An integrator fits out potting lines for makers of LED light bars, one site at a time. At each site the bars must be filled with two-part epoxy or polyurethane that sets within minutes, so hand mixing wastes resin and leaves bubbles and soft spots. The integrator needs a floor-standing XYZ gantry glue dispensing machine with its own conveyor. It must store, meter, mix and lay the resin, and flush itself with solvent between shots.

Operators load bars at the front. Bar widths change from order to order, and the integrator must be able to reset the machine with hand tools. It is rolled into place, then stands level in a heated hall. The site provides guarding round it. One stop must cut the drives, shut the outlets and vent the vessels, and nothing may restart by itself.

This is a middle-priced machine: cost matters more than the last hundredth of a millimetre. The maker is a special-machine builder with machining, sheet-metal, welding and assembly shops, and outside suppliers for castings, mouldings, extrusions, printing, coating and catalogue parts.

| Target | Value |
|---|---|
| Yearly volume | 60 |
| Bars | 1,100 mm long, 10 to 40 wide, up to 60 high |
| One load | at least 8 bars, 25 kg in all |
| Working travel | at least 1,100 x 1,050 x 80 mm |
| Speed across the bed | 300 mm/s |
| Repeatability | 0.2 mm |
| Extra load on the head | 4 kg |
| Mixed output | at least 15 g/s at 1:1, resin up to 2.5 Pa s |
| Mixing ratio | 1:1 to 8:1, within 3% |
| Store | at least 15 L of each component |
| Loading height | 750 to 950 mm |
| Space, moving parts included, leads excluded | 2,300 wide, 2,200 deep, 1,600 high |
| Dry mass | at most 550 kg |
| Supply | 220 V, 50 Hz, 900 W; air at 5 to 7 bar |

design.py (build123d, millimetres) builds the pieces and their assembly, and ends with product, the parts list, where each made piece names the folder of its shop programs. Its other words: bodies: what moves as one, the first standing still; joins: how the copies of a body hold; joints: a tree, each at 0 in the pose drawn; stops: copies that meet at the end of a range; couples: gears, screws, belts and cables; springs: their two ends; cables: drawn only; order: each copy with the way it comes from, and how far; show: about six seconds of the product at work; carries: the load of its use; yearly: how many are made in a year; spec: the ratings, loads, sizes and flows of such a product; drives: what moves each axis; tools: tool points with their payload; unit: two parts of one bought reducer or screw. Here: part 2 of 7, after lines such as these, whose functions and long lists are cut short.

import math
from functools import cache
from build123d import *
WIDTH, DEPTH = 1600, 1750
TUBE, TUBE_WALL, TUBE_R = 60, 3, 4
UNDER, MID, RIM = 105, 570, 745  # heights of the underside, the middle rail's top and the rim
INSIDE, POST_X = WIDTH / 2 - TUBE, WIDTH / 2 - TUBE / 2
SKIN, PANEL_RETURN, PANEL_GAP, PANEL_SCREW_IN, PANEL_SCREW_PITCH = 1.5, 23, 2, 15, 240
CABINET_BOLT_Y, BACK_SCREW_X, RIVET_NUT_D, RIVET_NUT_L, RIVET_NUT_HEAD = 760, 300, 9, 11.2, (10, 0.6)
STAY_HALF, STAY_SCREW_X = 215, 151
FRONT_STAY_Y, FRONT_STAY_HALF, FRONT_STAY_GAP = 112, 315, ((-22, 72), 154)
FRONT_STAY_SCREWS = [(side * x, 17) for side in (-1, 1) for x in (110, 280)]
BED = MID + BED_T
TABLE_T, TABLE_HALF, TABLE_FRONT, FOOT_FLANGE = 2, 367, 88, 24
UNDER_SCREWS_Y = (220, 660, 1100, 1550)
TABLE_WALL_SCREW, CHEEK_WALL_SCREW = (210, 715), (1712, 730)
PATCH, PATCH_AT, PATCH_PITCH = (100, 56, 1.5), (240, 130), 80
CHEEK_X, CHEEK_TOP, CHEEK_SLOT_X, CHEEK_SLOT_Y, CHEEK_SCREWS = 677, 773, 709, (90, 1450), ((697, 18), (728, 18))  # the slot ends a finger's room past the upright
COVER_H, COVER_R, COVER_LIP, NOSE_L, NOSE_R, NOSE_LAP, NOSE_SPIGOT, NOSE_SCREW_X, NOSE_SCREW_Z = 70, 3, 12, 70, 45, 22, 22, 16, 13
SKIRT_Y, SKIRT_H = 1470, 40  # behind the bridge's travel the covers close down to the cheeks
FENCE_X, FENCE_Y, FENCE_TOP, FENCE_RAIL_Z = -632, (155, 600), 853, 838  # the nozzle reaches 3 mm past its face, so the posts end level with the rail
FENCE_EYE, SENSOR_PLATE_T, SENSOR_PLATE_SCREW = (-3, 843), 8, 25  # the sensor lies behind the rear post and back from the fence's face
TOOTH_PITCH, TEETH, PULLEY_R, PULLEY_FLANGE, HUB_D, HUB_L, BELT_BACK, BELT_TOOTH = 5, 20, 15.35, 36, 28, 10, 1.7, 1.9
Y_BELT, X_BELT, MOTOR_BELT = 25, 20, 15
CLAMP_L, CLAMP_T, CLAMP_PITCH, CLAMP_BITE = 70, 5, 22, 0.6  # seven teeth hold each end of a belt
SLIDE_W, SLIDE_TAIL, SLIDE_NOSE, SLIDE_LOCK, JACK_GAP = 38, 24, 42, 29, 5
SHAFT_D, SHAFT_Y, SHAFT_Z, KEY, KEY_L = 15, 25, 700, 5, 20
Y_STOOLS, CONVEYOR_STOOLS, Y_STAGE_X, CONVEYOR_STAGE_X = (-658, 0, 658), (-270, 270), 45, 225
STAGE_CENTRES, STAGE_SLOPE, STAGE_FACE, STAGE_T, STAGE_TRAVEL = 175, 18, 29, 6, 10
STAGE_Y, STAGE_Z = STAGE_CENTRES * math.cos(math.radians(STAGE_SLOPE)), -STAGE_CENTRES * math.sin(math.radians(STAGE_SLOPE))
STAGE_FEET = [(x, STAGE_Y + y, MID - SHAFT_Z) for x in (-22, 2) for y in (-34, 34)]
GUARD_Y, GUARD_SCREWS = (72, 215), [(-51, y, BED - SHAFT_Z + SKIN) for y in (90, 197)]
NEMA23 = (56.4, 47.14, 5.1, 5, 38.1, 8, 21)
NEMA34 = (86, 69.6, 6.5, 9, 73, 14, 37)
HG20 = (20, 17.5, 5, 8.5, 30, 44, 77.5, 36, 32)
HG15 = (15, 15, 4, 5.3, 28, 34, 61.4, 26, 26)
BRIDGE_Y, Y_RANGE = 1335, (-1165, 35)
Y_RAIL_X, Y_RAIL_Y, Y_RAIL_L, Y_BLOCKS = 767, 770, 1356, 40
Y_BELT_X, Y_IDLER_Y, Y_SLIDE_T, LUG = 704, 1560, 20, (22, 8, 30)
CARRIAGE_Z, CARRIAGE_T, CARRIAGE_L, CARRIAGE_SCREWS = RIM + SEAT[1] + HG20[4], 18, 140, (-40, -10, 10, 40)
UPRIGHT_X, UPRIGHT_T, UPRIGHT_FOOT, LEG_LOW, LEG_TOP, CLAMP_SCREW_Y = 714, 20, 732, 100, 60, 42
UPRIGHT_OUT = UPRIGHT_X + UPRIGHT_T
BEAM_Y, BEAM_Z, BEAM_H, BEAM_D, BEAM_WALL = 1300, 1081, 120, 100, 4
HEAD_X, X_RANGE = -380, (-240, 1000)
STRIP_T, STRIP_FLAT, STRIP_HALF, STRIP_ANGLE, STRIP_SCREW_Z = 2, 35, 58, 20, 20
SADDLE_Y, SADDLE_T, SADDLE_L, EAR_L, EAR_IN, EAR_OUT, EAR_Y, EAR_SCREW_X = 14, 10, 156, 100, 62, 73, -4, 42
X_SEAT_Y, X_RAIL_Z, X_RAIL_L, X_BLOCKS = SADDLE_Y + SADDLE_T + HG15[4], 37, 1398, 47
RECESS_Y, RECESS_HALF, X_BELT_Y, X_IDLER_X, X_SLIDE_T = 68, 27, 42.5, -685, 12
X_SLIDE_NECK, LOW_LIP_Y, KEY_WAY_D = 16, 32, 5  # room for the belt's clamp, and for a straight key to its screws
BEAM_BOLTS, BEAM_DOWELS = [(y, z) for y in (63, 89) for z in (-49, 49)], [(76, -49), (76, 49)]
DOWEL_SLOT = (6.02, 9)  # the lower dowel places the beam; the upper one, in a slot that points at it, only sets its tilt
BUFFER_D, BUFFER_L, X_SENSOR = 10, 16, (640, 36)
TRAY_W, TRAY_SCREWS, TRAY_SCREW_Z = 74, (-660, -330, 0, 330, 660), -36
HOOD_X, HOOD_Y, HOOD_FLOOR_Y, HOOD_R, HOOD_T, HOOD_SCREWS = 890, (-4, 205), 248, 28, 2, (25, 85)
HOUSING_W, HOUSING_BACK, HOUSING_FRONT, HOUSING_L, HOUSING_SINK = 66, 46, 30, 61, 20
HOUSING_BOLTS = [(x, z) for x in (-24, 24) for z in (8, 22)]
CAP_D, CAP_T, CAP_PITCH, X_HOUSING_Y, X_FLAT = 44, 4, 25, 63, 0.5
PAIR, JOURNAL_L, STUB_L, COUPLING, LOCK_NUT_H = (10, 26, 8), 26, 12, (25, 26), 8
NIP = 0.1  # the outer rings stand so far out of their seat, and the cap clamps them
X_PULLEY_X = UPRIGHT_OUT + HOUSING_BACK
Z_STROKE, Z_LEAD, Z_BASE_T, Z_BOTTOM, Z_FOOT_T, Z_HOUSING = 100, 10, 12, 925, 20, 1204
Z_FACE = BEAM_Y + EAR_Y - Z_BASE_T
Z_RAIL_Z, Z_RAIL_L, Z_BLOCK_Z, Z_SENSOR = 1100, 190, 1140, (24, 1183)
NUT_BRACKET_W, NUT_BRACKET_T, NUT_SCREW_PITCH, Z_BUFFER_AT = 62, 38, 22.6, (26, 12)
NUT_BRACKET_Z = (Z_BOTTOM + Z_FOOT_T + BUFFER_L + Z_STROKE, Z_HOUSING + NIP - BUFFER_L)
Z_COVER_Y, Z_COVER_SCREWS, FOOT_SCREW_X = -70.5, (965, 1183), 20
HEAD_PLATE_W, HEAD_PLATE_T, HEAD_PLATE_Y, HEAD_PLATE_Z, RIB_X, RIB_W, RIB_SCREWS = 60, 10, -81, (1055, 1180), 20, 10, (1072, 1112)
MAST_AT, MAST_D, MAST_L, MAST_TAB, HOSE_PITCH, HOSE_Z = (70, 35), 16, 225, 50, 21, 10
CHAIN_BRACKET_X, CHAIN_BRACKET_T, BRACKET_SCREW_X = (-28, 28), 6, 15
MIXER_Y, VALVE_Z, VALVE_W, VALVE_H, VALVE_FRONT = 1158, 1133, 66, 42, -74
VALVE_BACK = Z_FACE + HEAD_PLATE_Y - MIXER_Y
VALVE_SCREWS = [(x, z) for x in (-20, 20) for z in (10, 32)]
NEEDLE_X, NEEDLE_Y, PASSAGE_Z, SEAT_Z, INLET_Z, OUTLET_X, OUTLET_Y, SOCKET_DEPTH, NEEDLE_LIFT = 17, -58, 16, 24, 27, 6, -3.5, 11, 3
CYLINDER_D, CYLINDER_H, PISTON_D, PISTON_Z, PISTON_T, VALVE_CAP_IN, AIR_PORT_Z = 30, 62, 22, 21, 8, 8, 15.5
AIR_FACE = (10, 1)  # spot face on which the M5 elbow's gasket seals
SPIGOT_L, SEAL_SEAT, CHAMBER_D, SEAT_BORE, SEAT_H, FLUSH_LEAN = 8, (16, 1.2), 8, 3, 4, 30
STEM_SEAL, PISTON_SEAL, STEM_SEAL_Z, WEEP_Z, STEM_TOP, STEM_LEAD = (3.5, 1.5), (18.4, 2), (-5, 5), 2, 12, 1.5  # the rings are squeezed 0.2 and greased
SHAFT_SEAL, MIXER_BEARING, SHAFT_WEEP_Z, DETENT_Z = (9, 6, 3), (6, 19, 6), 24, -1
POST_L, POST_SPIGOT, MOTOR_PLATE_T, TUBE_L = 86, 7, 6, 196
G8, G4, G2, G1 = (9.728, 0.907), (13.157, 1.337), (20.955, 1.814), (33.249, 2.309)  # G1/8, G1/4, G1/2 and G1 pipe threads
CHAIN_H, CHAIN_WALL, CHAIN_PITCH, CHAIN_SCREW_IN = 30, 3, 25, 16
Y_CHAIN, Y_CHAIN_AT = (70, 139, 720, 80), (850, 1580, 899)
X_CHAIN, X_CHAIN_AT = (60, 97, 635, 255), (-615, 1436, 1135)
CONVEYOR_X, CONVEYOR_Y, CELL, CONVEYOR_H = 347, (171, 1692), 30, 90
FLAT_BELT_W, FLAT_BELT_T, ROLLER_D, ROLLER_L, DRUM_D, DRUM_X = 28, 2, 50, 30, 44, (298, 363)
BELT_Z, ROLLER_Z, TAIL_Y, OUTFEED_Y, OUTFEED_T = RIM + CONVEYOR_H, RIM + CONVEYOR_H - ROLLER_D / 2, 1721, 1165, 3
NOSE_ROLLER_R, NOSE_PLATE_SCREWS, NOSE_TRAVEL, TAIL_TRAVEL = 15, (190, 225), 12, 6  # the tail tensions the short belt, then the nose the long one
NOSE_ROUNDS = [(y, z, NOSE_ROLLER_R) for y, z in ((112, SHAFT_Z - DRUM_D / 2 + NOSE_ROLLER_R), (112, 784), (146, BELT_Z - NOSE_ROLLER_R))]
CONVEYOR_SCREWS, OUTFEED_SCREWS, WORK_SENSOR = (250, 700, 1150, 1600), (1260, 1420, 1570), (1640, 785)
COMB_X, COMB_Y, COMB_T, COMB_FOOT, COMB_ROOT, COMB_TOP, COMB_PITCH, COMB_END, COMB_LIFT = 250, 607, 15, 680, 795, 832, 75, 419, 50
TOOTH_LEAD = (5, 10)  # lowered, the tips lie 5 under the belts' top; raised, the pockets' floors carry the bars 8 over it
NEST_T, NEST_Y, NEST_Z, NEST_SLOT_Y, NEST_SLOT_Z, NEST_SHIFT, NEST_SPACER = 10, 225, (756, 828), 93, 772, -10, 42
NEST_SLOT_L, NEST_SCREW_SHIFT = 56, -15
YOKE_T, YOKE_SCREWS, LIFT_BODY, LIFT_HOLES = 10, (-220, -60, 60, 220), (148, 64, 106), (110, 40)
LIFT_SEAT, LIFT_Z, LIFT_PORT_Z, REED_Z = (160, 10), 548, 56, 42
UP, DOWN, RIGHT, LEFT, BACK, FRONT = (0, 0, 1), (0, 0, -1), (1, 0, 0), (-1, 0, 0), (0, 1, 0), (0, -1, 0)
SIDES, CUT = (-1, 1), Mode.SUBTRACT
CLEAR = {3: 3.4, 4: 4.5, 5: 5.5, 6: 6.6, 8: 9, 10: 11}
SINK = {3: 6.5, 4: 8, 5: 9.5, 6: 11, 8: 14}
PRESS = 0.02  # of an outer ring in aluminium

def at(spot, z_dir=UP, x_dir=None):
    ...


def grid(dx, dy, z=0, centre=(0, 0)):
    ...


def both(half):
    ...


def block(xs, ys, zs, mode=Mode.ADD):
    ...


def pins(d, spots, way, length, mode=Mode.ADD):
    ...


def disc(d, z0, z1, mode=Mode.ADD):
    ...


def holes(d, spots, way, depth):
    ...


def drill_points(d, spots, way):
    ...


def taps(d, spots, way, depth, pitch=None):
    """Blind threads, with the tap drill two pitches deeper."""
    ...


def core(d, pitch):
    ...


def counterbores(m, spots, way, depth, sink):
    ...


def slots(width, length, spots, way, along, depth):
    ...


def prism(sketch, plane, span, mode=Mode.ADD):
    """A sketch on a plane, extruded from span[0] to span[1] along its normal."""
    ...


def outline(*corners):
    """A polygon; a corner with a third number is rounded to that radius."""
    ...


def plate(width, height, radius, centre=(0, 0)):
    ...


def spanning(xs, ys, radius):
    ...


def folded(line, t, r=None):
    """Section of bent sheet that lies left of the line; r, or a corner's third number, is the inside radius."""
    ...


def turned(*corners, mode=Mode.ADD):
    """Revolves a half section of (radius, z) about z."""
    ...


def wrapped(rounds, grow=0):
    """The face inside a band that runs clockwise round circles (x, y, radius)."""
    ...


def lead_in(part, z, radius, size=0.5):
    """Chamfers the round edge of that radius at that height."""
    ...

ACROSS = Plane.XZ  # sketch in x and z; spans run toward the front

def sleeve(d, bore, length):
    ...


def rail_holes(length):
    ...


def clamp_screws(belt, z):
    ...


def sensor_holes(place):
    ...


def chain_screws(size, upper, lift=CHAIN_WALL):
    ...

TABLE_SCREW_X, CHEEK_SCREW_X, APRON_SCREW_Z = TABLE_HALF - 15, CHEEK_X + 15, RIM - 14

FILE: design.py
@cache
def make_table_stay():
    # Stands on a bearer and carries the table's middle strip
    top = RIM - BED - 2 * TABLE_T
    with BuildPart() as stay:
        prism(folded([(-12, 0), (16, 0), (16, top), (42, top)], TABLE_T), Plane.YZ, both(STAY_HALF))
        holes(CLEAR[5], [(x, 0) for x in both(STAY_SCREW_X)], UP, TABLE_T)
    return stay.part


@cache
def make_front_stay():
    # Carries the table's front edge, and steps over the Y motor's belt
    top, (gap, high) = RIM - BED - 2 * TABLE_T, FRONT_STAY_GAP
    with BuildPart() as stay:
        prism(folded([(TABLE_FRONT + 4 - FRONT_STAY_Y, top), (0, top), (0, 0), (26, 0)], TABLE_T), Plane.YZ, both(FRONT_STAY_HALF))
        prism(spanning(gap, (-10, high), 5), ACROSS, (-30, 0), CUT)
        holes(CLEAR[4], FRONT_STAY_SCREWS, UP, TABLE_T)
    return stay.part


@cache
def make_table_back():
    high = RIM - MID + TUBE / 2
    with BuildPart() as back:
        prism(plate(2 * TABLE_HALF, high + 15, 3, (0, (high - 15) / 2)), ACROSS, (-TABLE_T, 0))
        holes(CLEAR[5], [(x, 0, 0) for x in (-BACK_SCREW_X, 0, BACK_SCREW_X)], BACK, TABLE_T)
    return back.part


@cache
def make_patch():
    with BuildPart() as patch:
        prism(plate(*PATCH[:2], 3), Plane.XY, (0, PATCH[2]))
        holes(CLEAR[3], [(x, 0) for x in both(PATCH_PITCH / 2)], UP, PATCH[2])
    return patch.part


@cache
def make_right_cheek():
    """Origin at the foot of the inner face, on the machine's front face."""
    high, wide, rim, bend = CHEEK_TOP - BED, INSIDE - CHEEK_X - 0.5, RIM - BED, 2 * TABLE_T + 1
    with BuildPart() as cheek:
        prism(folded([(wide, high), (0, high), (0, 0), (FOOT_FLANGE, 0)], TABLE_T), ACROSS, (bend - DEPTH, -bend))
        prism(folded([(DEPTH, 0), (DEPTH, high), (0, high), (0, rim)], TABLE_T), Plane.YZ, (bend, wide))
        block((0, FOOT_FLANGE), (bend - 1, TABLE_FRONT + 8), (0, rim), CUT)  # it steps over the apron
        prism(plate(2 * wide, CHEEK_SLOT_Y[1] - CHEEK_SLOT_Y[0], 3, (CHEEK_SLOT_X - CHEEK_X + wide, sum(CHEEK_SLOT_Y) / 2)), Plane.XY, (high - TABLE_T, high), CUT)
        holes(CLEAR[5], [(CHEEK_SCREW_X - CHEEK_X, y, 0) for y in UNDER_SCREWS_Y], UP, TABLE_T)
        holes(CLEAR[3], [(x - CHEEK_X, y, high) for x, y in CHEEK_SCREWS], DOWN, TABLE_T)
        holes(4, [(0, CHEEK_WALL_SCREW[0], CHEEK_WALL_SCREW[1] - BED)], RIGHT, TABLE_T)
    return cheek.part


@cache
def make_left_cheek():
    with BuildPart() as cheek:
        add(mirror(make_right_cheek(), Plane.YZ, mode=Mode.PRIVATE))
    return cheek.part


COVER_SCREW_Y = NOSE_L - NOSE_LAP / 2


@cache
def make_right_guide_cover():
    half, end = TUBE / 2, DEPTH / 2 - NOSE_L + NOSE_LAP - 0.5
    with BuildPart() as cover:
        prism(folded([(half, 0), (half, COVER_H), (-half, COVER_H), (-half, COVER_H - SKIRT_H)], SKIN, COVER_R), ACROSS, both(end))
        prism(spanning((-DEPTH, SKIRT_Y - DEPTH / 2), (0, COVER_H - COVER_LIP), 5), Plane.YZ, (-half, 0), CUT)
        holes(CLEAR[4], grid(2 * NOSE_SCREW_X, DEPTH - 2 * COVER_SCREW_Y, COVER_H), DOWN, SKIN)
    return cover.part


@cache
def make_left_guide_cover():
    with BuildPart() as cover:
        add(mirror(make_right_guide_cover(), Plane.YZ, mode=Mode.PRIVATE))
    return cover.part


@cache
def make_cover_nose():
    """Origin in the middle of the post's top."""
    half, lap, plug = TUBE / 2, TUBE / 2 - SKIN - 0.3, TUBE - 2 * TUBE_WALL - 1.2
    with BuildPart() as nose:
        prism(outline((-half, 0), (NOSE_L - NOSE_LAP - half, 0), (NOSE_L - NOSE_LAP - half, COVER_H), (-half, COVER_H, NOSE_R)), Plane.YZ, both(half))
        prism(outline((-lap, 0), (lap, 0), (lap, COVER_H - SKIN, COVER_R), (-lap, COVER_H - SKIN, COVER_R)), ACROSS, (half - NOSE_L, half + NOSE_LAP - NOSE_L))
        prism(plate(plug, plug, 3), Plane.XY, (-NOSE_SPIGOT, 0))
        chamfer(nose.edges().group_by(Axis.Z)[0], 1)
        prism(plate(plug - 4, plug - 4, 2), Plane.XY, (-NOSE_SPIGOT, 2), CUT)
        prism(outline((2 - half, 2), (NOSE_L - half, 2), (NOSE_L - half, COVER_H - 4), (2 - half, COVER_H - 4, NOSE_R - 2)), Plane.YZ, both(lap - 2), CUT)
        pins(9, [(x, COVER_SCREW_Y - half, COVER_H - 4) for x in both(NOSE_SCREW_X)], DOWN, 11)  # screw bosses
        for side in SIDES:
            pins(9, [(side * (plug / 2 - 2), 0, -NOSE_SCREW_Z)], (-side, 0, 0), 8)
        holes(2.7, [(x, COVER_SCREW_Y - half, COVER_H) for x in both(NOSE_SCREW_X)], DOWN, 15)
        holes(2.7, [(half, 0, -NOSE_SCREW_Z)], LEFT, TUBE)
    return nose.part


SLOT_MOUTH, SLOT_LIP, CORE_D = 6.8, 2, 5


def slot_profile(cells):
    """Corners of a T-slot profile, one cell wide, with a slot in each cell's free faces."""
    slot = [(-SLOT_MOUTH / 2, 0), (-SLOT_MOUTH / 2, SLOT_LIP), (-8, SLOT_LIP), (-8, 5), (-4.5, 8.5), (4.5, 8.5), (8, 5), (8, SLOT_LIP), (SLOT_MOUTH / 2, SLOT_LIP),
            (SLOT_MOUTH / 2, 0)]
    w, h, corners = CELL / 2, cells * CELL / 2, []
    corners += [(1 - w, -h)] + [(u, v - h) for u, v in slot] + [(w - 1, -h), (w, 1 - h)]
    corners += [(w - v, middle + u) for middle in cell_middles(cells) for u, v in slot] + [(w, h - 1)]
    return corners + [(-x, -y) for x, y in corners]


def cell_middles(cells):
    return [(k - (cells - 1) / 2) * CELL for k in range(cells)]


@cache
def make_profile(cells, length, tapped_ends, cross_hole=None, side_hole=None):
    with BuildPart() as bar:
        prism(outline(*slot_profile(cells)), Plane.XY, (0, length))
        holes(CORE_D, [(0, y) for y in cell_middles(cells)], UP, length)
        for z in (0, length - 18)[:tapped_ends]:
            holes(6, [(0, 0, z)], UP, 18)
        if cross_hole:
            holes(CLEAR[6], [(0, -CELL / 2, cross_hole)], BACK, CELL)
        if side_hole:
            holes(CLEAR[6], [(-CELL / 2, *side_hole)], RIGHT, CELL)
    return bar.part


@cache
def make_fence_post():
    return make_profile(1, FENCE_TOP - BED, 1, FENCE_RAIL_Z - BED)


@cache
def make_sensor_plate():
    # Clamped in the rear post's slot, and located by the head of the rail's screw; origin under the sensor's middle, y down
    with BuildPart() as part:
        prism(spanning(both(17), (-8, SENSOR_PLATE_SCREW + 10), 3), Plane.XY, (0, SENSOR_PLATE_T))
        holes(11, [(-FENCE_EYE[0], FENCE_EYE[1] - FENCE_RAIL_Z)], UP, SENSOR_PLATE_T)
        holes(CLEAR[5], [(-FENCE_EYE[0], SENSOR_PLATE_SCREW)], UP, SENSOR_PLATE_T)
        holes(3, sensor_holes(Pos()), UP, SENSOR_PLATE_T)
    return part.part


def make_fence_rail():
    return make_profile(1, FENCE_Y[1] - FENCE_Y[0] - CELL, 2)


def make_conveyor_rail():
    return make_profile(CONVEYOR_H // CELL, CONVEYOR_Y[1] - CONVEYOR_Y[0], 0, side_hole=((CONVEYOR_H - ROLLER_D) / 2, OUTFEED_Y - CONVEYOR_Y[0]))


@cache
def make_slot_nut():
    """Its shoulders bear on the lips of a slot whose mouth lies on z = 0."""
    with BuildPart() as part:
        prism(outline((-3.2, -0.6), (3.2, -0.6), (3.2, -SLOT_LIP), (7, -SLOT_LIP), (7, -4.5), (4.5, -7), (-4.5, -7), (-7, -4.5), (-7, -SLOT_LIP), (-3.2, -SLOT_LIP)),
              Plane.YZ, both(9))
        disc(5, -7, 0, CUT)
    return part.part


# ---------------------------------------------------------------- Y drive, conveyor and combs

def keyed_shaft(half, keys):
    pins(SHAFT_D, [(-half, 0, 0)], RIGHT, 2 * half)
    slots(KEY, KEY_L, [(x, 0, SHAFT_D / 2) for x in keys], DOWN, RIGHT, 3)


Y_KEYS = (-Y_BELT_X + 14, Y_STAGE_X + 9, Y_BELT_X - 14)
CONVEYOR_KEYS = (-sum(DRUM_X) / 2, CONVEYOR_STAGE_X - 9, sum(DRUM_X) / 2)


@cache
def make_cross_shaft():
    with BuildPart() as shaft:
        keyed_shaft(Y_BELT_X + Y_BELT / 2 + 2.5, Y_KEYS)
    return shaft.part


@cache
def make_conveyor_shaft():
    with BuildPart() as shaft:
        keyed_shaft(DRUM_X[1], CONVEYOR_KEYS)
    return shaft.part


@cache
def make_motor_bracket():
    """Origin on the motor's axis, at its flange."""
    low = BED - SHAFT_Z - STAGE_Z
    with BuildPart() as bracket:
        prism(folded([(-62, low), (0, low), (0, 48)], STAGE_T), ACROSS, both(50))
        holes(NEMA34[4] + 0.4, [(0, 0, 0)], LEFT, STAGE_T)
        holes(6, [(0, y, z) for y, z, _ in grid(NEMA34[1], NEMA34[1])], LEFT, STAGE_T)
        holes(6, [(x - STAGE_FACE, y - STAGE_Y, low) for x, y, _ in STAGE_FEET], UP, STAGE_T)
    return bracket.part


@cache
def make_belt_guard():
    """Stands between a motor belt and the table's slot; origin on the shaft's axis, in the belt's middle."""
    low = BED - SHAFT_Z
    with BuildPart() as guard:
        prism(folded([(-60, low), (-38, low), (-38, 22), (STAGE_FACE - STAGE_T - 2, 22)], SKIN), ACROSS, [-y for y in GUARD_Y])
        holes(CLEAR[4], GUARD_SCREWS, DOWN, SKIN)
    return guard.part


@cache
def make_idler_slide(thick, neck=None):
    """The idler stands on the origin; the jack screw pulls toward -x."""
    with BuildPart() as slide:
        nose = [(SLIDE_W / 2, SLIDE_W / 2, 3), (SLIDE_W / 2, neck / 2, 7), (SLIDE_NOSE, neck / 2, 3)] if neck else [(SLIDE_NOSE, SLIDE_W / 2, 3)]
        half = [(-SLIDE_TAIL, SLIDE_W / 2, 3), *nose]
        prism(outline(*half, *[(x, -y, r) for x, y, r in half[::-1]]), Plane.XY, (-thick, 0))
        holes(6, [(0, 0, 0)], DOWN, thick)
        slots(CLEAR[6], CLEAR[6] + 8, [(SLIDE_LOCK, 0, 0)], DOWN, RIGHT, thick)
        slots(SINK[6], SINK[6] + 8, [(SLIDE_LOCK, 0, 0)], DOWN, RIGHT, 6.5)
        taps(6, [(-SLIDE_TAIL, 0, -thick / 2)], RIGHT, 15)
    return slide.part


def make_y_idler_slide():
    return make_idler_slide(Y_SLIDE_T)


def make_x_idler_slide():
    return make_idler_slide(X_SLIDE_T, X_SLIDE_NECK)


def nose_outline(*back):
    """Follows the belt round the upper rollers; origin on the end of the conveyor rail, at its foot."""
    (front, knee, r), (brow, high, _) = NOSE_ROUNDS[1:]
    corners = [(brow - 6, high + r - 2, r - 1), (front - r + 1, knee + 6, r - 1), *back]
    return outline(*[(y - CONVEYOR_Y[0], z - RIM, radius) for y, z, radius in corners])


def nose_holes(x, rounds):
    return [(x, y - CONVEYOR_Y[0], z - RIM) for y, z, _ in rounds]


@cache
def make_nose_plate():
    """Carries the three nose rollers, and slides on the rail's inner face to tension the long belt."""
    (y, z, r), end, half = NOSE_ROUNDS[0], NOSE_PLATE_SCREWS[1] + 20, OUTFEED_T / 2
    with BuildPart() as part:
        prism(nose_outline((y - r + 1, z - r + 1, 10), (y + 20, z - r + 1, 10), (y + 48, RIM + 10, 8), (end, RIM + 10, 4), (end, BELT_Z - 2, 4)), Plane.YZ, both(half))
        holes(CLEAR[6], nose_holes(half, NOSE_ROUNDS), LEFT, OUTFEED_T)
        slots(CLEAR[5], CLEAR[5] + NOSE_TRAVEL, [(half, y - CONVEYOR_Y[0], CONVEYOR_H / 2) for y in NOSE_PLATE_SCREWS], LEFT, BACK, OUTFEED_T)
    return part.part


@cache
def make_nose_guard():
    """Shuts the rollers' nips in from outside."""
    (y, _, r), end = NOSE_ROUNDS[1], CONVEYOR_Y[0] + NOSE_TRAVEL + 2
    with BuildPart() as guard:
        prism(nose_outline((y - r + 1, RIM + 2, 3), (end, RIM + 2, 3), (end, BELT_Z - 2, 3)), Plane.YZ, both(SKIN / 2))
        holes(CLEAR[6], nose_holes(SKIN / 2, NOSE_ROUNDS[1:]), LEFT, SKIN)
    return guard.part


def make_nose_roller():
    return sleeve(2 * NOSE_ROLLER_R, 12.1, ROLLER_L - 2)


def make_nose_axle():
    return sleeve(12, 6, ROLLER_L)


DRUM_ROUND, TAIL_ROUND = (DEPTH - SHAFT_Y, SHAFT_Z, DRUM_D / 2), (TAIL_Y, ROLLER_Z, ROLLER_D / 2)


@cache
def make_flat_belt(long):
    """Origin on the drum's axis."""
    rounds = (NOSE_ROUNDS if long else [(OUTFEED_Y, ROLLER_Z, ROLLER_D / 2)]) + [TAIL_ROUND, DRUM_ROUND]
    rounds = [(y - DRUM_ROUND[0], z - DRUM_ROUND[1], r) for y, z, r in rounds]
    with BuildPart() as belt:
        prism(wrapped(rounds, FLAT_BELT_T), Plane.YZ, both(FLAT_BELT_W / 2))
        prism(wrapped(rounds), Plane.YZ, both(FLAT_BELT_W / 2), CUT)
    return belt.part


@cache
def make_drum():
    half = (DRUM_X[1] - DRUM_X[0]) / 2
    with BuildPart() as drum:
        disc(DRUM_D, -half, half)
        disc(SHAFT_D + 0.02, -half, half, CUT)
        chamfer(drum.edges().filter_by(GeomType.CIRCLE), 0.5)
        block((0, SHAFT_D / 2 + 2.3), both(KEY / 2), both(half), CUT)
        holes(4, [(0, 0, 0)], RIGHT, DRUM_D)
    return drum.part


@cache
def make_roller_core():
    with BuildPart() as part:
        disc(18, 0, ROLLER_L)
        counterbores(6, [(0, 0, ROLLER_L)], DOWN, ROLLER_L, 3)
    return part.part


def make_roller():
    return sleeve(ROLLER_D, 18.1, ROLLER_L - 2)


WORK_SENSOR_PLACE = at((0, WORK_SENSOR[0] - TAIL_Y, WORK_SENSOR[1] - ROLLER_Z), LEFT, UP)


@cache
def make_right_outfeed():
    """Carries the rollers and the short belt; origin on the tail roller's axis, on the inner face."""
    first, top, low = OUTFEED_Y - TAIL_Y, ROLLER_D / 2, RIM + 6 - ROLLER_Z
    with BuildPart() as bracket:
        prism(folded([(OUTFEED_T, low), (OUTFEED_T, top), (-ROLLER_L, top)], OUTFEED_T), ACROSS, (top + 4, -first - top - 4))
        prism(outline((first - 18, low, 4), (18, low, 4), (18, top - 10, 4), (first - 18, top - 10, 4)), Plane.YZ, (0, OUTFEED_T))
        holes(CLEAR[6], [(0, first, 0)], RIGHT, OUTFEED_T)
        slots(CLEAR[6], CLEAR[6] + TAIL_TRAVEL, [(0, 0, 0)], RIGHT, BACK, OUTFEED_T)
        holes(CLEAR[5], [(0, y - TAIL_Y, RIM + CONVEYOR_H / 2 - ROLLER_Z) for y in OUTFEED_SCREWS], RIGHT, OUTFEED_T)
        holes(3, sensor_holes(WORK_SENSOR_PLACE), RIGHT, OUTFEED_T)
    return bracket.part


@cache
def make_left_outfeed():
    with BuildPart() as bracket:
        add(mirror(make_right_outfeed(), Plane.YZ, mode=Mode.PRIVATE))
    return bracket.part


def comb_outline(teeth, width, low, root, top):
    corners = [(teeth[-1] + width / 2, low), (teeth[0] - width / 2, low)]
    for y in teeth:
        flank = [(width / 2, root, 6), (width / 2, top - TOOTH_LEAD[1], 8), (width / 2 - TOOTH_LEAD[0], top, 3)]
        corners += [(y - u, z, r) for u, z, r in flank] + [(y + u, z, r) for u, z, r in flank[::-1]]
    return outline(*corners[:2], *corners[3:-1])


NEST_SCREWS = [y + dy + NEST_SCREW_SHIFT for y in both(NEST_Y) for dy in both(NEST_SLOT_Y)]


@cache
def make_comb():
    teeth = [-COMB_END] + [k * COMB_PITCH for k in range(-5, 6)] + [COMB_END]
    with BuildPart() as comb:
        prism(comb_outline(teeth, 22, 0, COMB_ROOT - COMB_FOOT, COMB_TOP - COMB_FOOT), Plane.YZ, both(COMB_T / 2))
        holes(5, [(-COMB_T / 2, y, NEST_SLOT_Z - COMB_FOOT) for y in NEST_SCREWS], RIGHT, COMB_T)
        taps(6, [(0, y, 0) for y in YOKE_SCREWS], UP, 14)
    return comb.part


@cache
def make_nest_comb():
    """Slides along the comb to suit the bars' width."""
    with BuildPart() as comb:
        prism(comb_outline([k * COMB_PITCH for k in range(-2, 3)], 30, *[z - NEST_SLOT_Z for z in (NEST_Z[0], COMB_ROOT, NEST_Z[1])]), Plane.YZ, both(NEST_T / 2))
        slots(6, NEST_SLOT_L, [(-NEST_T / 2, y, 0) for y in both(NEST_SLOT_Y)], RIGHT, BACK, NEST_T)
    return comb.part


YOKE_X = COMB_X + COMB_T / 2


@cache
def make_yoke():
    out, waist, reach = YOKE_X + 14, YOKE_X - 30, YOKE_SCREWS[-1] + 20
    quarter = [(out, reach, 6), (waist, reach, 6), (waist, 70, 30)]
    half = quarter + [(-x, y, r) for x, y, r in quarter[::-1]]
    with BuildPart() as yoke:
        prism(outline(*half, *[(-x, -y, r) for x, y, r in half]), Plane.XY, (-YOKE_T, 0))
        holes(CLEAR[6], [(x, y, 0) for x in both(YOKE_X) for y in YOKE_SCREWS], DOWN, YOKE_T)
        holes(CLEAR[8], grid(*LIFT_HOLES), DOWN, YOKE_T)
    return yoke.part


LIFT_RODS, LIFT_TOP = [(x, 0, 6) for x in (-42, 0, 42)], COMB_FOOT - YOKE_T - LIFT_Z


@cache
def make_lift_body():
    with BuildPart() as body:
        prism(plate(*LIFT_BODY[:2], 4), Plane.XY, (0, LIFT_BODY[2]))
        holes(20.1, LIFT_RODS, UP, LIFT_BODY[2])
        holes(8, grid(*LIFT_HOLES), UP, 16)
        pins(12, [(x, -LIFT_BODY[1] / 2, LIFT_PORT_Z) for x in both(20)], FRONT, 14)  # speed controllers
        for z in (REED_Z, REED_Z + COMB_LIFT):  # a reed switch for each end of the stroke
            block((50, 56), (-LIFT_BODY[1] / 2 - 4, -LIFT_BODY[1] / 2), (z - 11, z + 11))
    return body.part


@cache
def make_lift_ram():
    with BuildPart() as ram:
        prism(plate(LIFT_BODY[0] - 2, LIFT_BODY[1] - 4, 4), Plane.XY, (LIFT_BODY[2] + 1, LIFT_TOP))
        pins(20, LIFT_RODS, UP, LIFT_BODY[2] - 4)
        holes(8, grid(*LIFT_HOLES, LIFT_TOP), DOWN, 14)
    return ram.part


# ---------------------------------------------------------------- bridge

CARRIAGE_BLOCK_SCREWS = [(x, y + dy, CARRIAGE_T) for dy in both(Y_BLOCKS) for x, y, _ in grid(HG20[8], HG20[7])]
CARRIAGE_ENDS = [(0, y, CARRIAGE_T / 2) for y in both(CARRIAGE_L / 2)]


@cache
def make_y_carriage():
    """Origin over the rail, on the blocks; the upright lies toward -x."""
    edge = UPRIGHT_OUT - Y_RAIL_X
    with BuildPart() as carriage:
        prism(plate(24 - edge, CARRIAGE_L, 3, ((24 + edge) / 2, 0)), Plane.XY, (0, CARRIAGE_T))
        counterbores(5, CARRIAGE_BLOCK_SCREWS, DOWN, CARRIAGE_T, 7)
        taps(6, [(edge, y, CARRIAGE_T / 2) for y in CARRIAGE_SCREWS], RIGHT, 14)
        for end, inward in zip(CARRIAGE_ENDS, (BACK, FRONT)):  # for the bumpers
            taps(5, [end], inward, 10)
    return carriage.part


CLAMP_Z = SHAFT_Z + PULLEY_R + BELT_BACK
CLAMP_FOOT_Y = UPRIGHT_X + UPRIGHT_T / 2 - Y_BELT_X


@cache
def make_y_clamp():
    """Origin on the belt's back; the belt runs along x, the upright stands toward +y."""
    thick = UPRIGHT_FOOT - CLAMP_Z
    with BuildPart() as clamp:
        near, far = -Y_BELT / 2 - 8.5, UPRIGHT_OUT - Y_BELT_X
        prism(plate(LEG_LOW, far - near, 3, (0, (far + near) / 2)), Plane.XY, (0, thick))
        holes(4, clamp_screws(Y_BELT, 0), UP, thick)
        holes(CLEAR[5], [(x, CLAMP_FOOT_Y, 0) for x in both(CLAMP_SCREW_Y)], UP, thick)
    return clamp.part


LEG_Y, WING = BRIDGE_Y - BEAM_Y, math.tan(math.radians(STRIP_ANGLE))
BUFFER_Y = SADDLE_Y + SADDLE_T / 2


@cache
def make_upright():
    """The same plate on both sides; origin at the cover's front face, on the beam's middle."""
    half, t = BEAM_H / 2, UPRIGHT_T / 2
    foot, knee, nose = UPRIGHT_FOOT - BEAM_Z, CARRIAGE_Z + CARRIAGE_T - BEAM_Z, STRIP_T + 1 + (half - STRIP_FLAT + 2) * WING
    with BuildPart() as upright:
        prism(outline((LEG_Y - LEG_LOW / 2, foot, 2), (LEG_Y + LEG_LOW / 2, foot, 2), (LEG_Y + LEG_LOW / 2, knee), (LEG_Y + LEG_TOP / 2 + 6, -half, 10),
                      (BEAM_D, -half, 1), (BEAM_D, half, 1),
                      (nose, half), (STRIP_T, STRIP_FLAT - 4), (STRIP_T, 4 - STRIP_FLAT), (nose, -half, 10), (LEG_Y - LEG_LOW / 2, knee)), Plane.YZ, both(t))
        holes(CLEAR[8], [(t, y, z) for y, z in BEAM_BOLTS], LEFT, UPRIGHT_T)
        holes(6, [(t, *BEAM_DOWELS[0])], LEFT, UPRIGHT_T)
        slots(*DOWEL_SLOT, [(t, *BEAM_DOWELS[1])], LEFT, UP, UPRIGHT_T)
        holes(CLEAR[6], [(t, LEG_Y + y, knee - CARRIAGE_T / 2) for y in CARRIAGE_SCREWS] + [(t, RECESS_Y - X_SLIDE_T / 2, 0)], LEFT, UPRIGHT_T)
        holes(5, [(t, X_HOUSING_Y + y, z) for z, y in HOUSING_BOLTS], LEFT, UPRIGHT_T)
        holes(4, [(t, BUFFER_Y, 0)], LEFT, UPRIGHT_T)
        slots(10, X_BELT + 12, [(t, X_BELT_Y, z) for z in both(PULLEY_R)], LEFT, BACK, UPRIGHT_T)  # ways for the belt
        taps(5, [(0, LEG_Y + y, foot) for y in both(CLAMP_SCREW_Y)], UP, 12)
        taps(4, [(0, STRIP_T, z) for z in both(STRIP_SCREW_Z)], BACK, 9)
        taps(4, [(0, y, half) for y in HOOD_SCREWS[:1]] + [(0, HOOD_SCREWS[1], half)], DOWN, 8)
    return upright.part


def beam_section(stock=0):
    """Corners (y, z) of the extrusion's outline and of its three chambers; stock is milled off the rails' seats."""
    half, lip, back = BEAM_H / 2, SADDLE_Y + SADDLE_T + 2, BEAM_D - 5
    pad = [(X_SEAT_Y, 2 * X_RAIL_Z - RECESS_HALF), (X_SEAT_Y - stock, 2 * X_RAIL_Z - RECESS_HALF)] if stock else []
    rim = [(BEAM_D, half - 1), (BEAM_D - 1, half), (lip, half), (lip, half - BEAM_WALL), (X_SEAT_Y, half - BEAM_WALL), *pad, (X_SEAT_Y - stock, RECESS_HALF),
           (RECESS_Y, RECESS_HALF)]
    side = [(X_SEAT_Y + 9, RECESS_HALF + 6), (RECESS_Y + 7, RECESS_HALF + 6), (RECESS_Y + 7, 22), (back, 22), (back, half - 19), (X_SEAT_Y + 9, half - 19)]
    middle = [(RECESS_Y + 7, -17), (back, -17), (back, 17), (RECESS_Y + 7, 17)]
    flipped = lambda corners: [(y, -z) for y, z in corners[::-1]]
    return rim + flipped([(LOW_LIP_Y if y == lip else y, z) for y, z in rim]), [side, flipped(side), middle]


X_SENSOR_PLACE = at((X_SENSOR[0], BEAM_D, X_SENSOR[1] - 16), BACK, UP)


@cache
def make_beam():
    rim, chambers = beam_section()
    with BuildPart() as beam:
        prism(outline(*rim), Plane.YZ, both(UPRIGHT_X))
        for chamber in chambers:
            prism(outline(*chamber), Plane.YZ, both(UPRIGHT_X), CUT)
        for side in SIDES:
            taps(8, [(side * UPRIGHT_X, y, z) for y, z in BEAM_BOLTS], (-side, 0, 0), 19)
            holes(6, [(side * UPRIGHT_X, y, z) for y, z in BEAM_DOWELS], (-side, 0, 0), 12)
            drill_points(6, [(side * (UPRIGHT_X - 12), y, z) for y, z in BEAM_DOWELS], (-side, 0, 0))
        holes(4, [(x, X_SEAT_Y, z) for x in rail_holes(X_RAIL_L) for z in both(X_RAIL_Z)], BACK, 9)
        holes(6, [(X_IDLER_X + SLIDE_LOCK, RECESS_Y, 0)], BACK, 7)
        holes(KEY_WAY_D, [(HEAD_X + x, X_BELT_Y + y, z) for x, y, z in clamp_screws(X_BELT, -BEAM_H / 2) if y > 0], UP, BEAM_H / 2 - RECESS_HALF)
        holes(4, [(x, BEAM_D, TRAY_SCREW_Z) for x in TRAY_SCREWS], FRONT, 5)
        holes(3, sensor_holes(X_SENSOR_PLACE), FRONT, 5)
    return beam.part


@cache
def make_beam_cover():
    tip = (STRIP_HALF - STRIP_FLAT) * WING
    with BuildPart() as cover:
        prism(folded([(tip, STRIP_HALF), (0, STRIP_FLAT), (0, -STRIP_FLAT), (tip, -STRIP_HALF)], STRIP_T), Plane.YZ, both(UPRIGHT_OUT))
        holes(CLEAR[4], [(x, 0, z) for x, z, _ in grid(2 * UPRIGHT_X + UPRIGHT_T, 2 * STRIP_SCREW_Z)], BACK, STRIP_T)
    return cover.part


def chain_holes(place, size, upper, origin):
    return [tuple((place * Pos(spot)).position - Vector(origin)) for spot in chain_screws(size, upper, 0)]


X_CHAIN_PLACE, Y_CHAIN_PLACE, BEAM_AT = Pos(X_CHAIN_AT), Pos(Y_CHAIN_AT) * Rot(0, 0, -90), (0, BEAM_Y, BEAM_Z)


@cache
def make_chain_tray():
    low = -BEAM_H / 2
    with BuildPart() as tray:
        prism(folded([(BEAM_D, low + 30), (BEAM_D, low), (BEAM_D + TRAY_W, low), (BEAM_D + TRAY_W, low + 13)], HOOD_T), Plane.YZ, both(UPRIGHT_X - 2))
        holes(CLEAR[4], [(x, BEAM_D, TRAY_SCREW_Z) for x in TRAY_SCREWS], BACK, HOOD_T)
        holes(CLEAR[5], chain_holes(X_CHAIN_PLACE, X_CHAIN, False, BEAM_AT), DOWN, HOOD_T)
    return tray.part


HOOD_AT = (HOOD_X, BEAM_Y, BEAM_Z)


@cache
def make_hood():
    """Origin on its outer side, level with the beam's origin."""
    top, low, left = BEAM_H / 2 + HOOD_T, -BEAM_H / 2, UPRIGHT_OUT + 0.5 - HOOD_X
    with BuildPart() as hood:
        prism(folded([(left, low), (0, low), (0, top, HOOD_R), (UPRIGHT_X - HOOD_X, top)], HOOD_T), ACROSS, (-HOOD_Y[1], -HOOD_Y[0] - HOOD_T))
        prism(plate(-left - 6, 2 * (HOOD_FLOOR_Y - HOOD_Y[1]), 4, (left / 2 - 3, HOOD_Y[1])) + plate(20, 20, 1, (left + 10, HOOD_Y[1])), Plane.XY, (low, low + HOOD_T))
        holes(CLEAR[4], [(UPRIGHT_X + UPRIGHT_T / 2 - HOOD_X, y, top) for y in HOOD_SCREWS], DOWN, HOOD_T)
        holes(CLEAR[5], chain_holes(Y_CHAIN_PLACE, Y_CHAIN, True, HOOD_AT), DOWN, HOOD_T)
    return hood.part


@cache
def make_hood_front():
    top, low, left = BEAM_H / 2 + HOOD_T, -BEAM_H / 2, UPRIGHT_OUT + 0.5 - HOOD_X
    with BuildPart() as front:
        prism(outline((left, low), (0, low, 2 * HOOD_T), (0, top, HOOD_R + HOOD_T), (left, top)), ACROSS, (-HOOD_T, 0))
    return front.part

@cache
def make_hood_back():
    # Shuts the X pulley in, round the drive housing
    top, low, left, notch = BEAM_H / 2, HOOD_T - BEAM_H / 2, UPRIGHT_OUT + 0.5 - HOOD_X, X_PULLEY_X + HOUSING_FRONT + 2 - HOOD_X
    near, far = both(HOUSING_W / 2 + 2)
    with BuildPart() as back:
        prism(outline((left, low), (-HOOD_T, low, HOOD_T), (-HOOD_T, top, HOOD_R), (left, top), (left, far), (notch, far, 1), (notch, near, 1), (left, near)), ACROSS,
              (-HOOD_T, 0))
    return back.part


@cache
def make_drive_housing():
    """The bearings go in at z = 0, the motor sits on the far end; it is bolted down by its +y face."""
    with BuildPart() as housing:
        block(both(HOUSING_W / 2), (-HOUSING_FRONT, HOUSING_BACK), (NIP, HOUSING_L))
        disc(22, 0, HOUSING_L, CUT)
        disc(PAIR[1], 0, 2 * PAIR[2], CUT)
        disc(NEMA23[4] + 0.1, 2 * PAIR[2] + 3, HOUSING_L, CUT)
        lead_in(housing, NIP, PAIR[1] / 2)
        lead_in(housing, HOUSING_L, NEMA23[4] / 2 + 0.05)
        holes(24, [(0, -HOUSING_FRONT, 40)], BACK, HOUSING_FRONT)  # reaches the coupling's screws
        counterbores(5, [(x, -HOUSING_FRONT, z) for x, z in HOUSING_BOLTS], BACK, HOUSING_FRONT + HOUSING_BACK, HOUSING_SINK)
        taps(3, grid(CAP_PITCH, CAP_PITCH, NIP), UP, 8)
        taps(4, grid(NEMA23[1], NEMA23[1], HOUSING_L), DOWN, 10)
    return housing.part


@cache
def make_bearing_cap():
    with BuildPart() as cap:
        disc(CAP_D + 2, -CAP_T, 0)
        disc(21, -CAP_T, 0, CUT)
        holes(CLEAR[3], grid(CAP_PITCH, CAP_PITCH), DOWN, CAP_T)
    return cap.part


def drive_end():
    """Half section of the end that runs in a drive housing, from its shoulder at z = 0."""
    r, tip, seat = PAIR[0] / 2, JOURNAL_L + STUB_L, 2 * PAIR[2]
    return [(r, 0), (r, seat - 0.5), (r - 0.8, seat - 0.5), (r - 0.8, seat + 1.5), (r, seat + 1.5), (r, JOURNAL_L - 1), (4, JOURNAL_L), (4, tip - 0.5), (3.5, tip),
            (0, tip)]


X_PULLEY_Z = X_BELT_Y - X_HOUSING_Y


@cache
def make_x_shaft():
    collar, end = X_PULLEY_Z + X_BELT / 2 + 2.5, X_PULLEY_Z - X_BELT / 2 - 2.5 - HUB_L
    with BuildPart() as shaft:
        turned((0, end), (4.5, end), (5, end + 0.5), (5, collar), (7, collar), (7, 0), *drive_end())
        block((5 - X_FLAT, 6), both(5), (end, end + HUB_L), CUT)
    return shaft.part


SADDLE_BLOCK_SCREWS = [(x + dx, z + dz) for x, z, _ in grid(2 * X_BLOCKS, 2 * X_RAIL_Z) for dx, dz, _ in grid(*HG15[7:])]
EAR_SCREWS = [(x, z) for x, z, _ in grid(2 * EAR_SCREW_X, EAR_IN + EAR_OUT)]
X_CLAMP_Z, X_CLAMP_TOP = PULLEY_R + BELT_BACK, RECESS_HALF - 1
X_CLAMP_BOSS, X_CLAMP_WING = 31, 2.5  # the boss stands between the guide blocks, the wings pass under them
X_CLAMP_SCREWS = [(x, (X_CLAMP_Z + X_CLAMP_TOP) / 2) for x in both(5)]
BRACKET_SCREWS = [(x, 8, EAR_OUT) for x in both(BRACKET_SCREW_X)]


@cache
def make_saddle():
    """Runs behind the beam's cover and reaches round it with two ears."""
    wing, ear = X_RAIL_Z + 18, EAR_L / 2
    half = [(SADDLE_L / 2, wing, 3), (ear, wing, 7), (ear, EAR_OUT, 2), (-ear, EAR_OUT, 2), (-ear, wing, 7), (-SADDLE_L / 2, wing, 3)]
    with BuildPart() as saddle:
        prism(outline(*half, *[(-x, -z, r) for x, z, r in half]), ACROSS, (-SADDLE_Y - SADDLE_T, -EAR_Y))
        block(both(SADDLE_L), (EAR_Y, SADDLE_Y), both(EAR_IN), CUT)
        holes(CLEAR[4], [(x, SADDLE_Y, z) for x, z in SADDLE_BLOCK_SCREWS + X_CLAMP_SCREWS], BACK, SADDLE_T)
        taps(5, [(x, EAR_Y, z) for x, z in EAR_SCREWS], BACK, 12)
        holes(4, BRACKET_SCREWS, DOWN, EAR_OUT - EAR_IN)
    return saddle.part


@cache
def make_x_clamp():
    """Origin on the belt's back."""
    near = SADDLE_Y + SADDLE_T - X_BELT_Y
    with BuildPart() as clamp:
        prism(plate(CLAMP_L, -2 * near, 1), Plane.XY, (0, X_CLAMP_WING))
        block(both(X_CLAMP_BOSS / 2), both(near), (0, X_CLAMP_TOP - X_CLAMP_Z))
        holes(4, clamp_screws(X_BELT, 0), UP, X_CLAMP_TOP - X_CLAMP_Z)
        taps(4, [(x, near, z - X_CLAMP_Z) for x, z in X_CLAMP_SCREWS], BACK, 9)
    return clamp.part


HEAD_AT = (HEAD_X, BEAM_Y, BEAM_Z)


@cache
def make_chain_bracket():
    t, (near, far), tip = CHAIN_BRACKET_T, [MAST_AT[1] + y for y in both(MAST_TAB / 2)], MAST_AT[0] + MAST_D
    shelf, riser = X_CHAIN_AT[2] + X_CHAIN[1] - CHAIN_H / 2 - t - BEAM_Z, X_CHAIN_AT[1] - X_CHAIN[0] / 2 - BEAM_Y - 8
    with BuildPart() as bracket:
        prism(folded([(0, EAR_OUT), (riser, EAR_OUT), (riser, shelf), (riser + X_CHAIN[0] + 10, shelf)], t, 1.5 * t), Plane.YZ, CHAIN_BRACKET_X)
        prism(outline((0, near), (tip, near, 8), (tip, far, 8), (0, far)), Plane.XY, (EAR_OUT, EAR_OUT + t))
        holes(CLEAR[4], BRACKET_SCREWS, UP, t)
        holes(CLEAR[8], [(*MAST_AT, EAR_OUT)], UP, t)
        holes(5, chain_holes(X_CHAIN_PLACE, X_CHAIN, True, HEAD_AT), DOWN, t)
    return bracket.part


@cache
def make_mast():
    with BuildPart() as mast:
        disc(MAST_D, 0, MAST_L)
        taps(8, [(0, 0, 0)], UP, 13)
        taps(5, [(0, 0, MAST_L)], DOWN, 11)
    return mast.part


@cache
def make_hose_clamp():
    with BuildPart() as clamp:
        prism(plate(32, 30, 3), Plane.XY, (0, 38))
        counterbores(5, [(0, 0, 38)], DOWN, 38, 30)
        holes(4.2, [(x, -15, HOSE_Z) for x in both(HOSE_PITCH / 2)], BACK, 30)
    return clamp.part


# ---------------------------------------------------------------- Z axis and head

Z_AT = (HEAD_X, Z_FACE, Z_BOTTOM)
Z_SENSOR_PLACE = at((Z_SENSOR[0], 0, Z_SENSOR[1] - Z_BOTTOM), FRONT, DOWN)


@cache
def make_z_base():
    half, ear, top, middle = HOUSING_W / 2, EAR_L / 2, Z_HOUSING + HOUSING_L - Z_BOTTOM, BEAM_Z - Z_BOTTOM
    low, high = middle - EAR_OUT - 3, middle + EAR_OUT + 3
    right = [(half, 0), (half, low, 7), (ear, low, 3), (ear, high, 3), (half, high, 7), (half, top)]
    with BuildPart() as base:
        prism(outline(*right, *[(-c[0], *c[1:]) for c in right[::-1]]), ACROSS, (-Z_BASE_T, 0))
        holes(CLEAR[5], [(x, 0, middle + z) for x, z in EAR_SCREWS] + [(x, 0, Z_FOOT_T / 2) for x in both(FOOT_SCREW_X)], BACK, Z_BASE_T)
        holes(4, [(0, 0, Z_RAIL_Z - Z_BOTTOM + z) for z in rail_holes(Z_RAIL_L)], BACK, Z_BASE_T)
        holes(5, [(x, 0, Z_HOUSING - Z_BOTTOM + z) for x, z in HOUSING_BOLTS], BACK, Z_BASE_T)
        holes(3, sensor_holes(Z_SENSOR_PLACE), BACK, Z_BASE_T)
        for side in SIDES:
            taps(3, [(side * half, Z_BASE_T / 2, z - Z_BOTTOM) for z in Z_COVER_SCREWS], (-side, 0, 0), 7)
    return base.part


@cache
def make_z_foot():
    """Origin on the screw's axis, on the top face."""
    with BuildPart() as foot:
        prism(plate(HOUSING_W - 0.6, HOUSING_BACK + 20, 2, (0, HOUSING_BACK / 2 - 10)), Plane.XY, (-Z_FOOT_T, 0))
        disc(17, -Z_FOOT_T, 0, CUT)
        disc(22 - PRESS, -7, 0, CUT)
        lead_in(foot, 0, (22 - PRESS) / 2)
        taps(5, [(x, HOUSING_BACK, -Z_FOOT_T / 2) for x in both(FOOT_SCREW_X)], FRONT, 11)
    return foot.part


@cache
def make_ball_screw():
    low = Z_BOTTOM + Z_FOOT_T - Z_HOUSING
    with BuildPart() as screw:
        turned((0, low - 9), (3.5, low - 9), (4, low - 8.5), (4, low), (6, low), (6, 0), *drive_end())
    return screw.part


@cache
def make_ball_nut():
    with BuildPart() as part:
        disc(40, -10, 0)
        block(both(20), both(15), (-10, 0), Mode.INTERSECT)
        disc(23.98, 0, 30)
        disc(12.1, -10, 30, CUT)
        holes(CLEAR[4], grid(NUT_SCREW_PITCH, NUT_SCREW_PITCH), DOWN, 10)
    return part.part


NUT_BRACKET_H, NUT_BRACKET_BACK = NUT_BRACKET_Z[1] - NUT_BRACKET_Z[0], HOUSING_BACK - HG15[4]
NUT_BRACKET_FRONT, NUT_BRACKET_SINK = NUT_BRACKET_BACK - NUT_BRACKET_T, 22
Z_BLOCK_SCREWS = [(x, Z_BLOCK_Z - NUT_BRACKET_Z[0] + z) for x, z, _ in grid(*HG15[7:])]


@cache
def make_nut_bracket():
    """Origin on the screw's axis, on the nut's flange."""
    with BuildPart() as bracket:
        block(both(NUT_BRACKET_W / 2), (NUT_BRACKET_FRONT, NUT_BRACKET_BACK), (0, NUT_BRACKET_H))
        disc(14, 0, NUT_BRACKET_H, CUT)
        disc(24, 0, 31, CUT)
        lead_in(bracket, 0, 12)
        taps(4, grid(NUT_SCREW_PITCH, NUT_SCREW_PITCH), UP, 9)
        taps(4, [(*Z_BUFFER_AT, 0)], UP, 8)
        taps(4, [(*Z_BUFFER_AT, NUT_BRACKET_H)], DOWN, 8)
        counterbores(4, [(x, NUT_BRACKET_FRONT, z) for x, z in Z_BLOCK_SCREWS], BACK, NUT_BRACKET_T, NUT_BRACKET_SINK)
        taps(5, [(x, NUT_BRACKET_FRONT, z - NUT_BRACKET_Z[0]) for x in both(RIB_X) for z in RIB_SCREWS], BACK, 13)
    return bracket.part


RIB_Z = (RIB_SCREWS[0] - 11, RIB_SCREWS[1] + 11)


@cache
def make_z_cover(side):
    # In two halves that meet behind the head plate
    half, top, middle = HOUSING_W / 2 + SKIN, Z_HOUSING - Z_BOTTOM - 0.5, BEAM_Z - Z_BOTTOM
    low, high = RIB_Z[0] - Z_STROKE - 3 - Z_BOTTOM, RIB_Z[1] + 3 - Z_BOTTOM
    with BuildPart() as cover:
        prism(folded([(side * 0.15, Z_COVER_Y), (side * half, Z_COVER_Y), (side * half, Z_BASE_T)][::side], SKIN), Plane.XY, (0, top))
        prism(plate(40, 2 * EAR_OUT + 22, 3, (19.5, middle)), Plane.YZ, both(half), CUT)  # passes the base's ears
        prism(plate(RIB_W + 2, high - low, 1, (side * RIB_X, (low + high) / 2)), ACROSS, (-Z_COVER_Y - SKIN, -Z_COVER_Y), CUT)
        holes(CLEAR[3], [(half, Z_BASE_T / 2, z - Z_BOTTOM) for z in Z_COVER_SCREWS], LEFT, 2 * half)
        if side > 0:
            holes(10, [(half, -12, top - 45)], LEFT, SKIN)  # way for the home switch's lead
    return cover.part


def make_left_z_cover():
    return make_z_cover(-1)


def make_right_z_cover():
    return make_z_cover(1)


RIB_H = NUT_BRACKET_FRONT - HOUSING_BACK - HEAD_PLATE_Y


@cache
def make_head_plate():
    """Origin on the front face, level with the valve's underside; two ribs reach through the cover."""
    low, high = [z - VALVE_Z for z in HEAD_PLATE_Z]
    with BuildPart() as part:
        prism(plate(HEAD_PLATE_W, high - low, 3, (0, (low + high) / 2)), ACROSS, (-HEAD_PLATE_T, 0))
        for x in both(RIB_X):
            prism(plate(RIB_W, RIB_Z[1] - RIB_Z[0], 2, (x, sum(RIB_Z) / 2 - VALVE_Z)), ACROSS, (-RIB_H, -HEAD_PLATE_T))
        slots(CLEAR[5], 11, [(x, 0, z - VALVE_Z) for x in both(RIB_X) for z in RIB_SCREWS], BACK, UP, RIB_H)  # set the nozzle's height
        counterbores(5, [(x, HEAD_PLATE_T, z) for x, z in VALVE_SCREWS], FRONT, HEAD_PLATE_T, 5.5)
    return part.part


@cache
def make_valve_body():
    """Each fluid runs from its side port through its seat and along its own drilling to the mixer's socket; solvent and air sweep both drillings from the front."""
    half, bearing = VALVE_W / 2, MIXER_BEARING[1] - PRESS
    with BuildPart() as body:
        block(both(half), (VALVE_FRONT, VALVE_BACK), (0, VALVE_H))
        taps(27, [(0, 0, 0)], UP, SOCKET_DEPTH - 3, 1.5)
        holes(3, [(x, OUTLET_Y, SOCKET_DEPTH) for x in both(OUTLET_X)], UP, PASSAGE_Z - SOCKET_DEPTH)
        disc(SHAFT_SEAL[0], SOCKET_DEPTH, SOCKET_DEPTH + SHAFT_SEAL[2], CUT)  # the shaft's seal lies flush in the wetted face
        disc(6.4, 0, VALVE_H, CUT)
        disc(13, VALVE_H - 2 * MIXER_BEARING[2] - 1, VALVE_H, CUT)
        disc(bearing, VALVE_H - 2 * MIXER_BEARING[2], VALVE_H, CUT)
        lead_in(body, VALVE_H, bearing / 2, 0.3)
        holes(3, [(-half, 0, SHAFT_WEEP_Z)], RIGHT, half)  # what passes the seal runs out here
        for side in SIDES:
            top, front, inward = [(side * NEEDLE_X, NEEDLE_Y, VALVE_H)], [(side * NEEDLE_X, VALVE_FRONT, PASSAGE_Z)], (-side, 0, 0)
            holes(SEAL_SEAT[0], top, DOWN, SEAL_SEAT[1])  # squeezes the 1.5 mm O-ring by 20%
            taps(12, top, DOWN, SPIGOT_L + 1, 1)
            holes(CHAMBER_D, top, DOWN, VALVE_H - SEAT_Z + SEAT_H)
            holes(SEAT_BORE, top, DOWN, VALVE_H - PASSAGE_Z)
            taps(G8[0], front, BACK, 6.5, G8[1])
            holes(6, front, BACK, OUTLET_Y - 0.5 - VALVE_FRONT)
            drill_points(6, [(side * NEEDLE_X, OUTLET_Y - 0.5, PASSAGE_Z)], BACK)
            taps(G8[0], [(side * half, NEEDLE_Y, INLET_Z + 1)], inward, 6.5, G8[1])
            holes(4, [(side * half, NEEDLE_Y, INLET_Z + 1)], inward, half - NEEDLE_X)
            taps(6, [(side * half, OUTLET_Y, PASSAGE_Z)], inward, 11.5)  # its plug fills the cross drilling's dead end
            holes(4, [(side * half, OUTLET_Y, PASSAGE_Z)], inward, half - OUTLET_X + 1)
        taps(5, grid(NEMA23[1], NEMA23[1], VALVE_H), DOWN, 10)
        taps(5, [(x, VALVE_BACK, z) for x, z in VALVE_SCREWS], FRONT, 10)
    return body.part


@cache
def make_valve_seat():
    # A wear part, pressed into the chamber's floor; origin on its top
    r = CHAMBER_D / 2 + 0.03
    with BuildPart() as seat:
        turned((SEAT_BORE / 2, -SEAT_H), (r - 0.3, -SEAT_H), (r, 0.8 - SEAT_H), (r, 0), (SEAT_BORE / 2, 0))
    return seat.part


@cache
def make_valve_cylinder():
    r, relief = CYLINDER_D / 2, CYLINDER_H - VALVE_CAP_IN - 4
    with BuildPart() as cylinder:
        turned((3.05, -SPIGOT_L), (5.2, -SPIGOT_L), (6, 0.8 - SPIGOT_L), (6, -2), (5.2, -2), (5.2, 0), (r - 0.5, 0), (r, 0.5), (r, CYLINDER_H - 0.5),
               (r - 0.5, CYLINDER_H), (3.05, CYLINDER_H))
        taps(24, [(0, 0, CYLINDER_H)], DOWN, VALVE_CAP_IN + 1, 1.5)
        disc(PISTON_D, PISTON_Z - 1, CYLINDER_H, CUT)
        disc(12, STEM_TOP, CYLINDER_H, CUT)
        turned((0, relief - 1), (PISTON_D / 2, relief - 1), (core(24, 1.5) / 2, relief), (0, relief), mode=CUT)  # lead-ins for the piston's ring and the stem's
        turned((0, STEM_TOP - STEM_LEAD), (3.05, STEM_TOP - STEM_LEAD), (3.05 + STEM_LEAD * math.tan(math.radians(30)), STEM_TOP), (0, STEM_TOP), mode=CUT)
        holes(5, [(0, -r, AIR_PORT_Z)], BACK, r)  # the jig holds the cylinder by a thread that starts like the body's, so that this port faces forward
        holes(AIR_FACE[0], [(0, -r, AIR_PORT_Z)], BACK, AIR_FACE[1])
        holes(1.5, [(0, -r, WEEP_Z)], BACK, r)  # vents the stem between its two rings
        holes(4, [(0, -r, WEEP_Z + 5.5)], BACK, 4)  # for a hook spanner
        drill_points(4, [(0, 4 - r, WEEP_Z + 5.5)], BACK)
    return cylinder.part


@cache
def make_needle():
    """Needle and piston in one, drawn shut; origin on the valve body's top."""
    seat, top, r, middle = SEAT_Z - VALVE_H, CYLINDER_H - VALVE_CAP_IN - NEEDLE_LIFT, PISTON_D / 2 - 0.03, PISTON_Z + PISTON_T / 2
    with BuildPart() as needle:
        groove = lambda outer, ring, z: [(outer, z - 0.65 * ring[1]), (ring[0] / 2, z - 0.65 * ring[1]), (ring[0] / 2, z + 0.65 * ring[1]), (outer, z + 0.65 * ring[1])]
        turned((0, seat - 1), (0.5, seat - 1), (2.5, seat + 1), (2.5, -SPIGOT_L - 1), (3, -SPIGOT_L), *[p for z in STEM_SEAL_Z for p in groove(3, STEM_SEAL, z)], (3, PISTON_Z),
               (r, PISTON_Z), *groove(r, PISTON_SEAL, middle), (r, PISTON_Z + PISTON_T), (5.5, PISTON_Z + PISTON_T), (5.5, top - 0.5), (5, top), (0, top))
    return needle.part


SPRING_D, SPRING_WIRE, SPRING_L = 16, 1.8, CYLINDER_H - VALVE_CAP_IN - PISTON_Z - PISTON_T
SPRING_FREE, SPRING_COILS = 39, 6  # 85 N shut, 103 N open


def make_valve_spring():
    return sleeve(SPRING_D, SPRING_D - 2 * SPRING_WIRE, SPRING_L)


@cache
def make_valve_cap():
    r = CYLINDER_D / 2
    with BuildPart() as cap:
        turned((1.25, -VALVE_CAP_IN), (11, -VALVE_CAP_IN), (12, 1 - VALVE_CAP_IN), (12, -3), (10.9, -3), (10.9, 0), (r, 0), (r, 6), (r - 1, 7), (1.25, 7))  # vented
        holes(3.2, [(x, 0, 7) for x in both(9)], DOWN, 4)  # for a pin spanner
        drill_points(3.2, [(x, 0, 3) for x in both(9)], DOWN)
    return cap.part


@cache
def make_motor_post():
    shoulder, top, r = POST_L - MOTOR_PLATE_T, POST_L - 0.5, POST_SPIGOT / 2 - 0.03
    with BuildPart() as post:
        turned((0, -8), (1.9, -8), (2.5, -7.4), (2.5, -1.6), (1.9, -1.6), (1.9, 0), (4.5, 0), (4.5, shoulder), (r, shoulder), (r, top - 0.4), (r - 0.4, top), (0, top))
        taps(4, [(0, 0, top)], DOWN, 10)
        holes(2.5, [(0, -4.5, 20)], BACK, 9)  # for a tommy bar
    return post.part


@cache
def make_motor_plate():
    # Sits on the posts' spigots and centres the mixer motor by its pilot
    with BuildPart() as part:
        prism(plate(NEMA23[0] + 1.6, NEMA23[0] + 1.6, 4), Plane.XY, (-MOTOR_PLATE_T, 0))
        disc(NEMA23[4] + 0.1, -MOTOR_PLATE_T, 0, CUT)
        lead_in(part, 0, NEMA23[4] / 2 + 0.05)
        holes(POST_SPIGOT, grid(NEMA23[1], NEMA23[1]), DOWN, MOTOR_PLATE_T)
    return part.part


MIXER_COUPLING_Z = VALVE_H + POST_L - NEMA23[6] - 1 - COUPLING[1] / 2
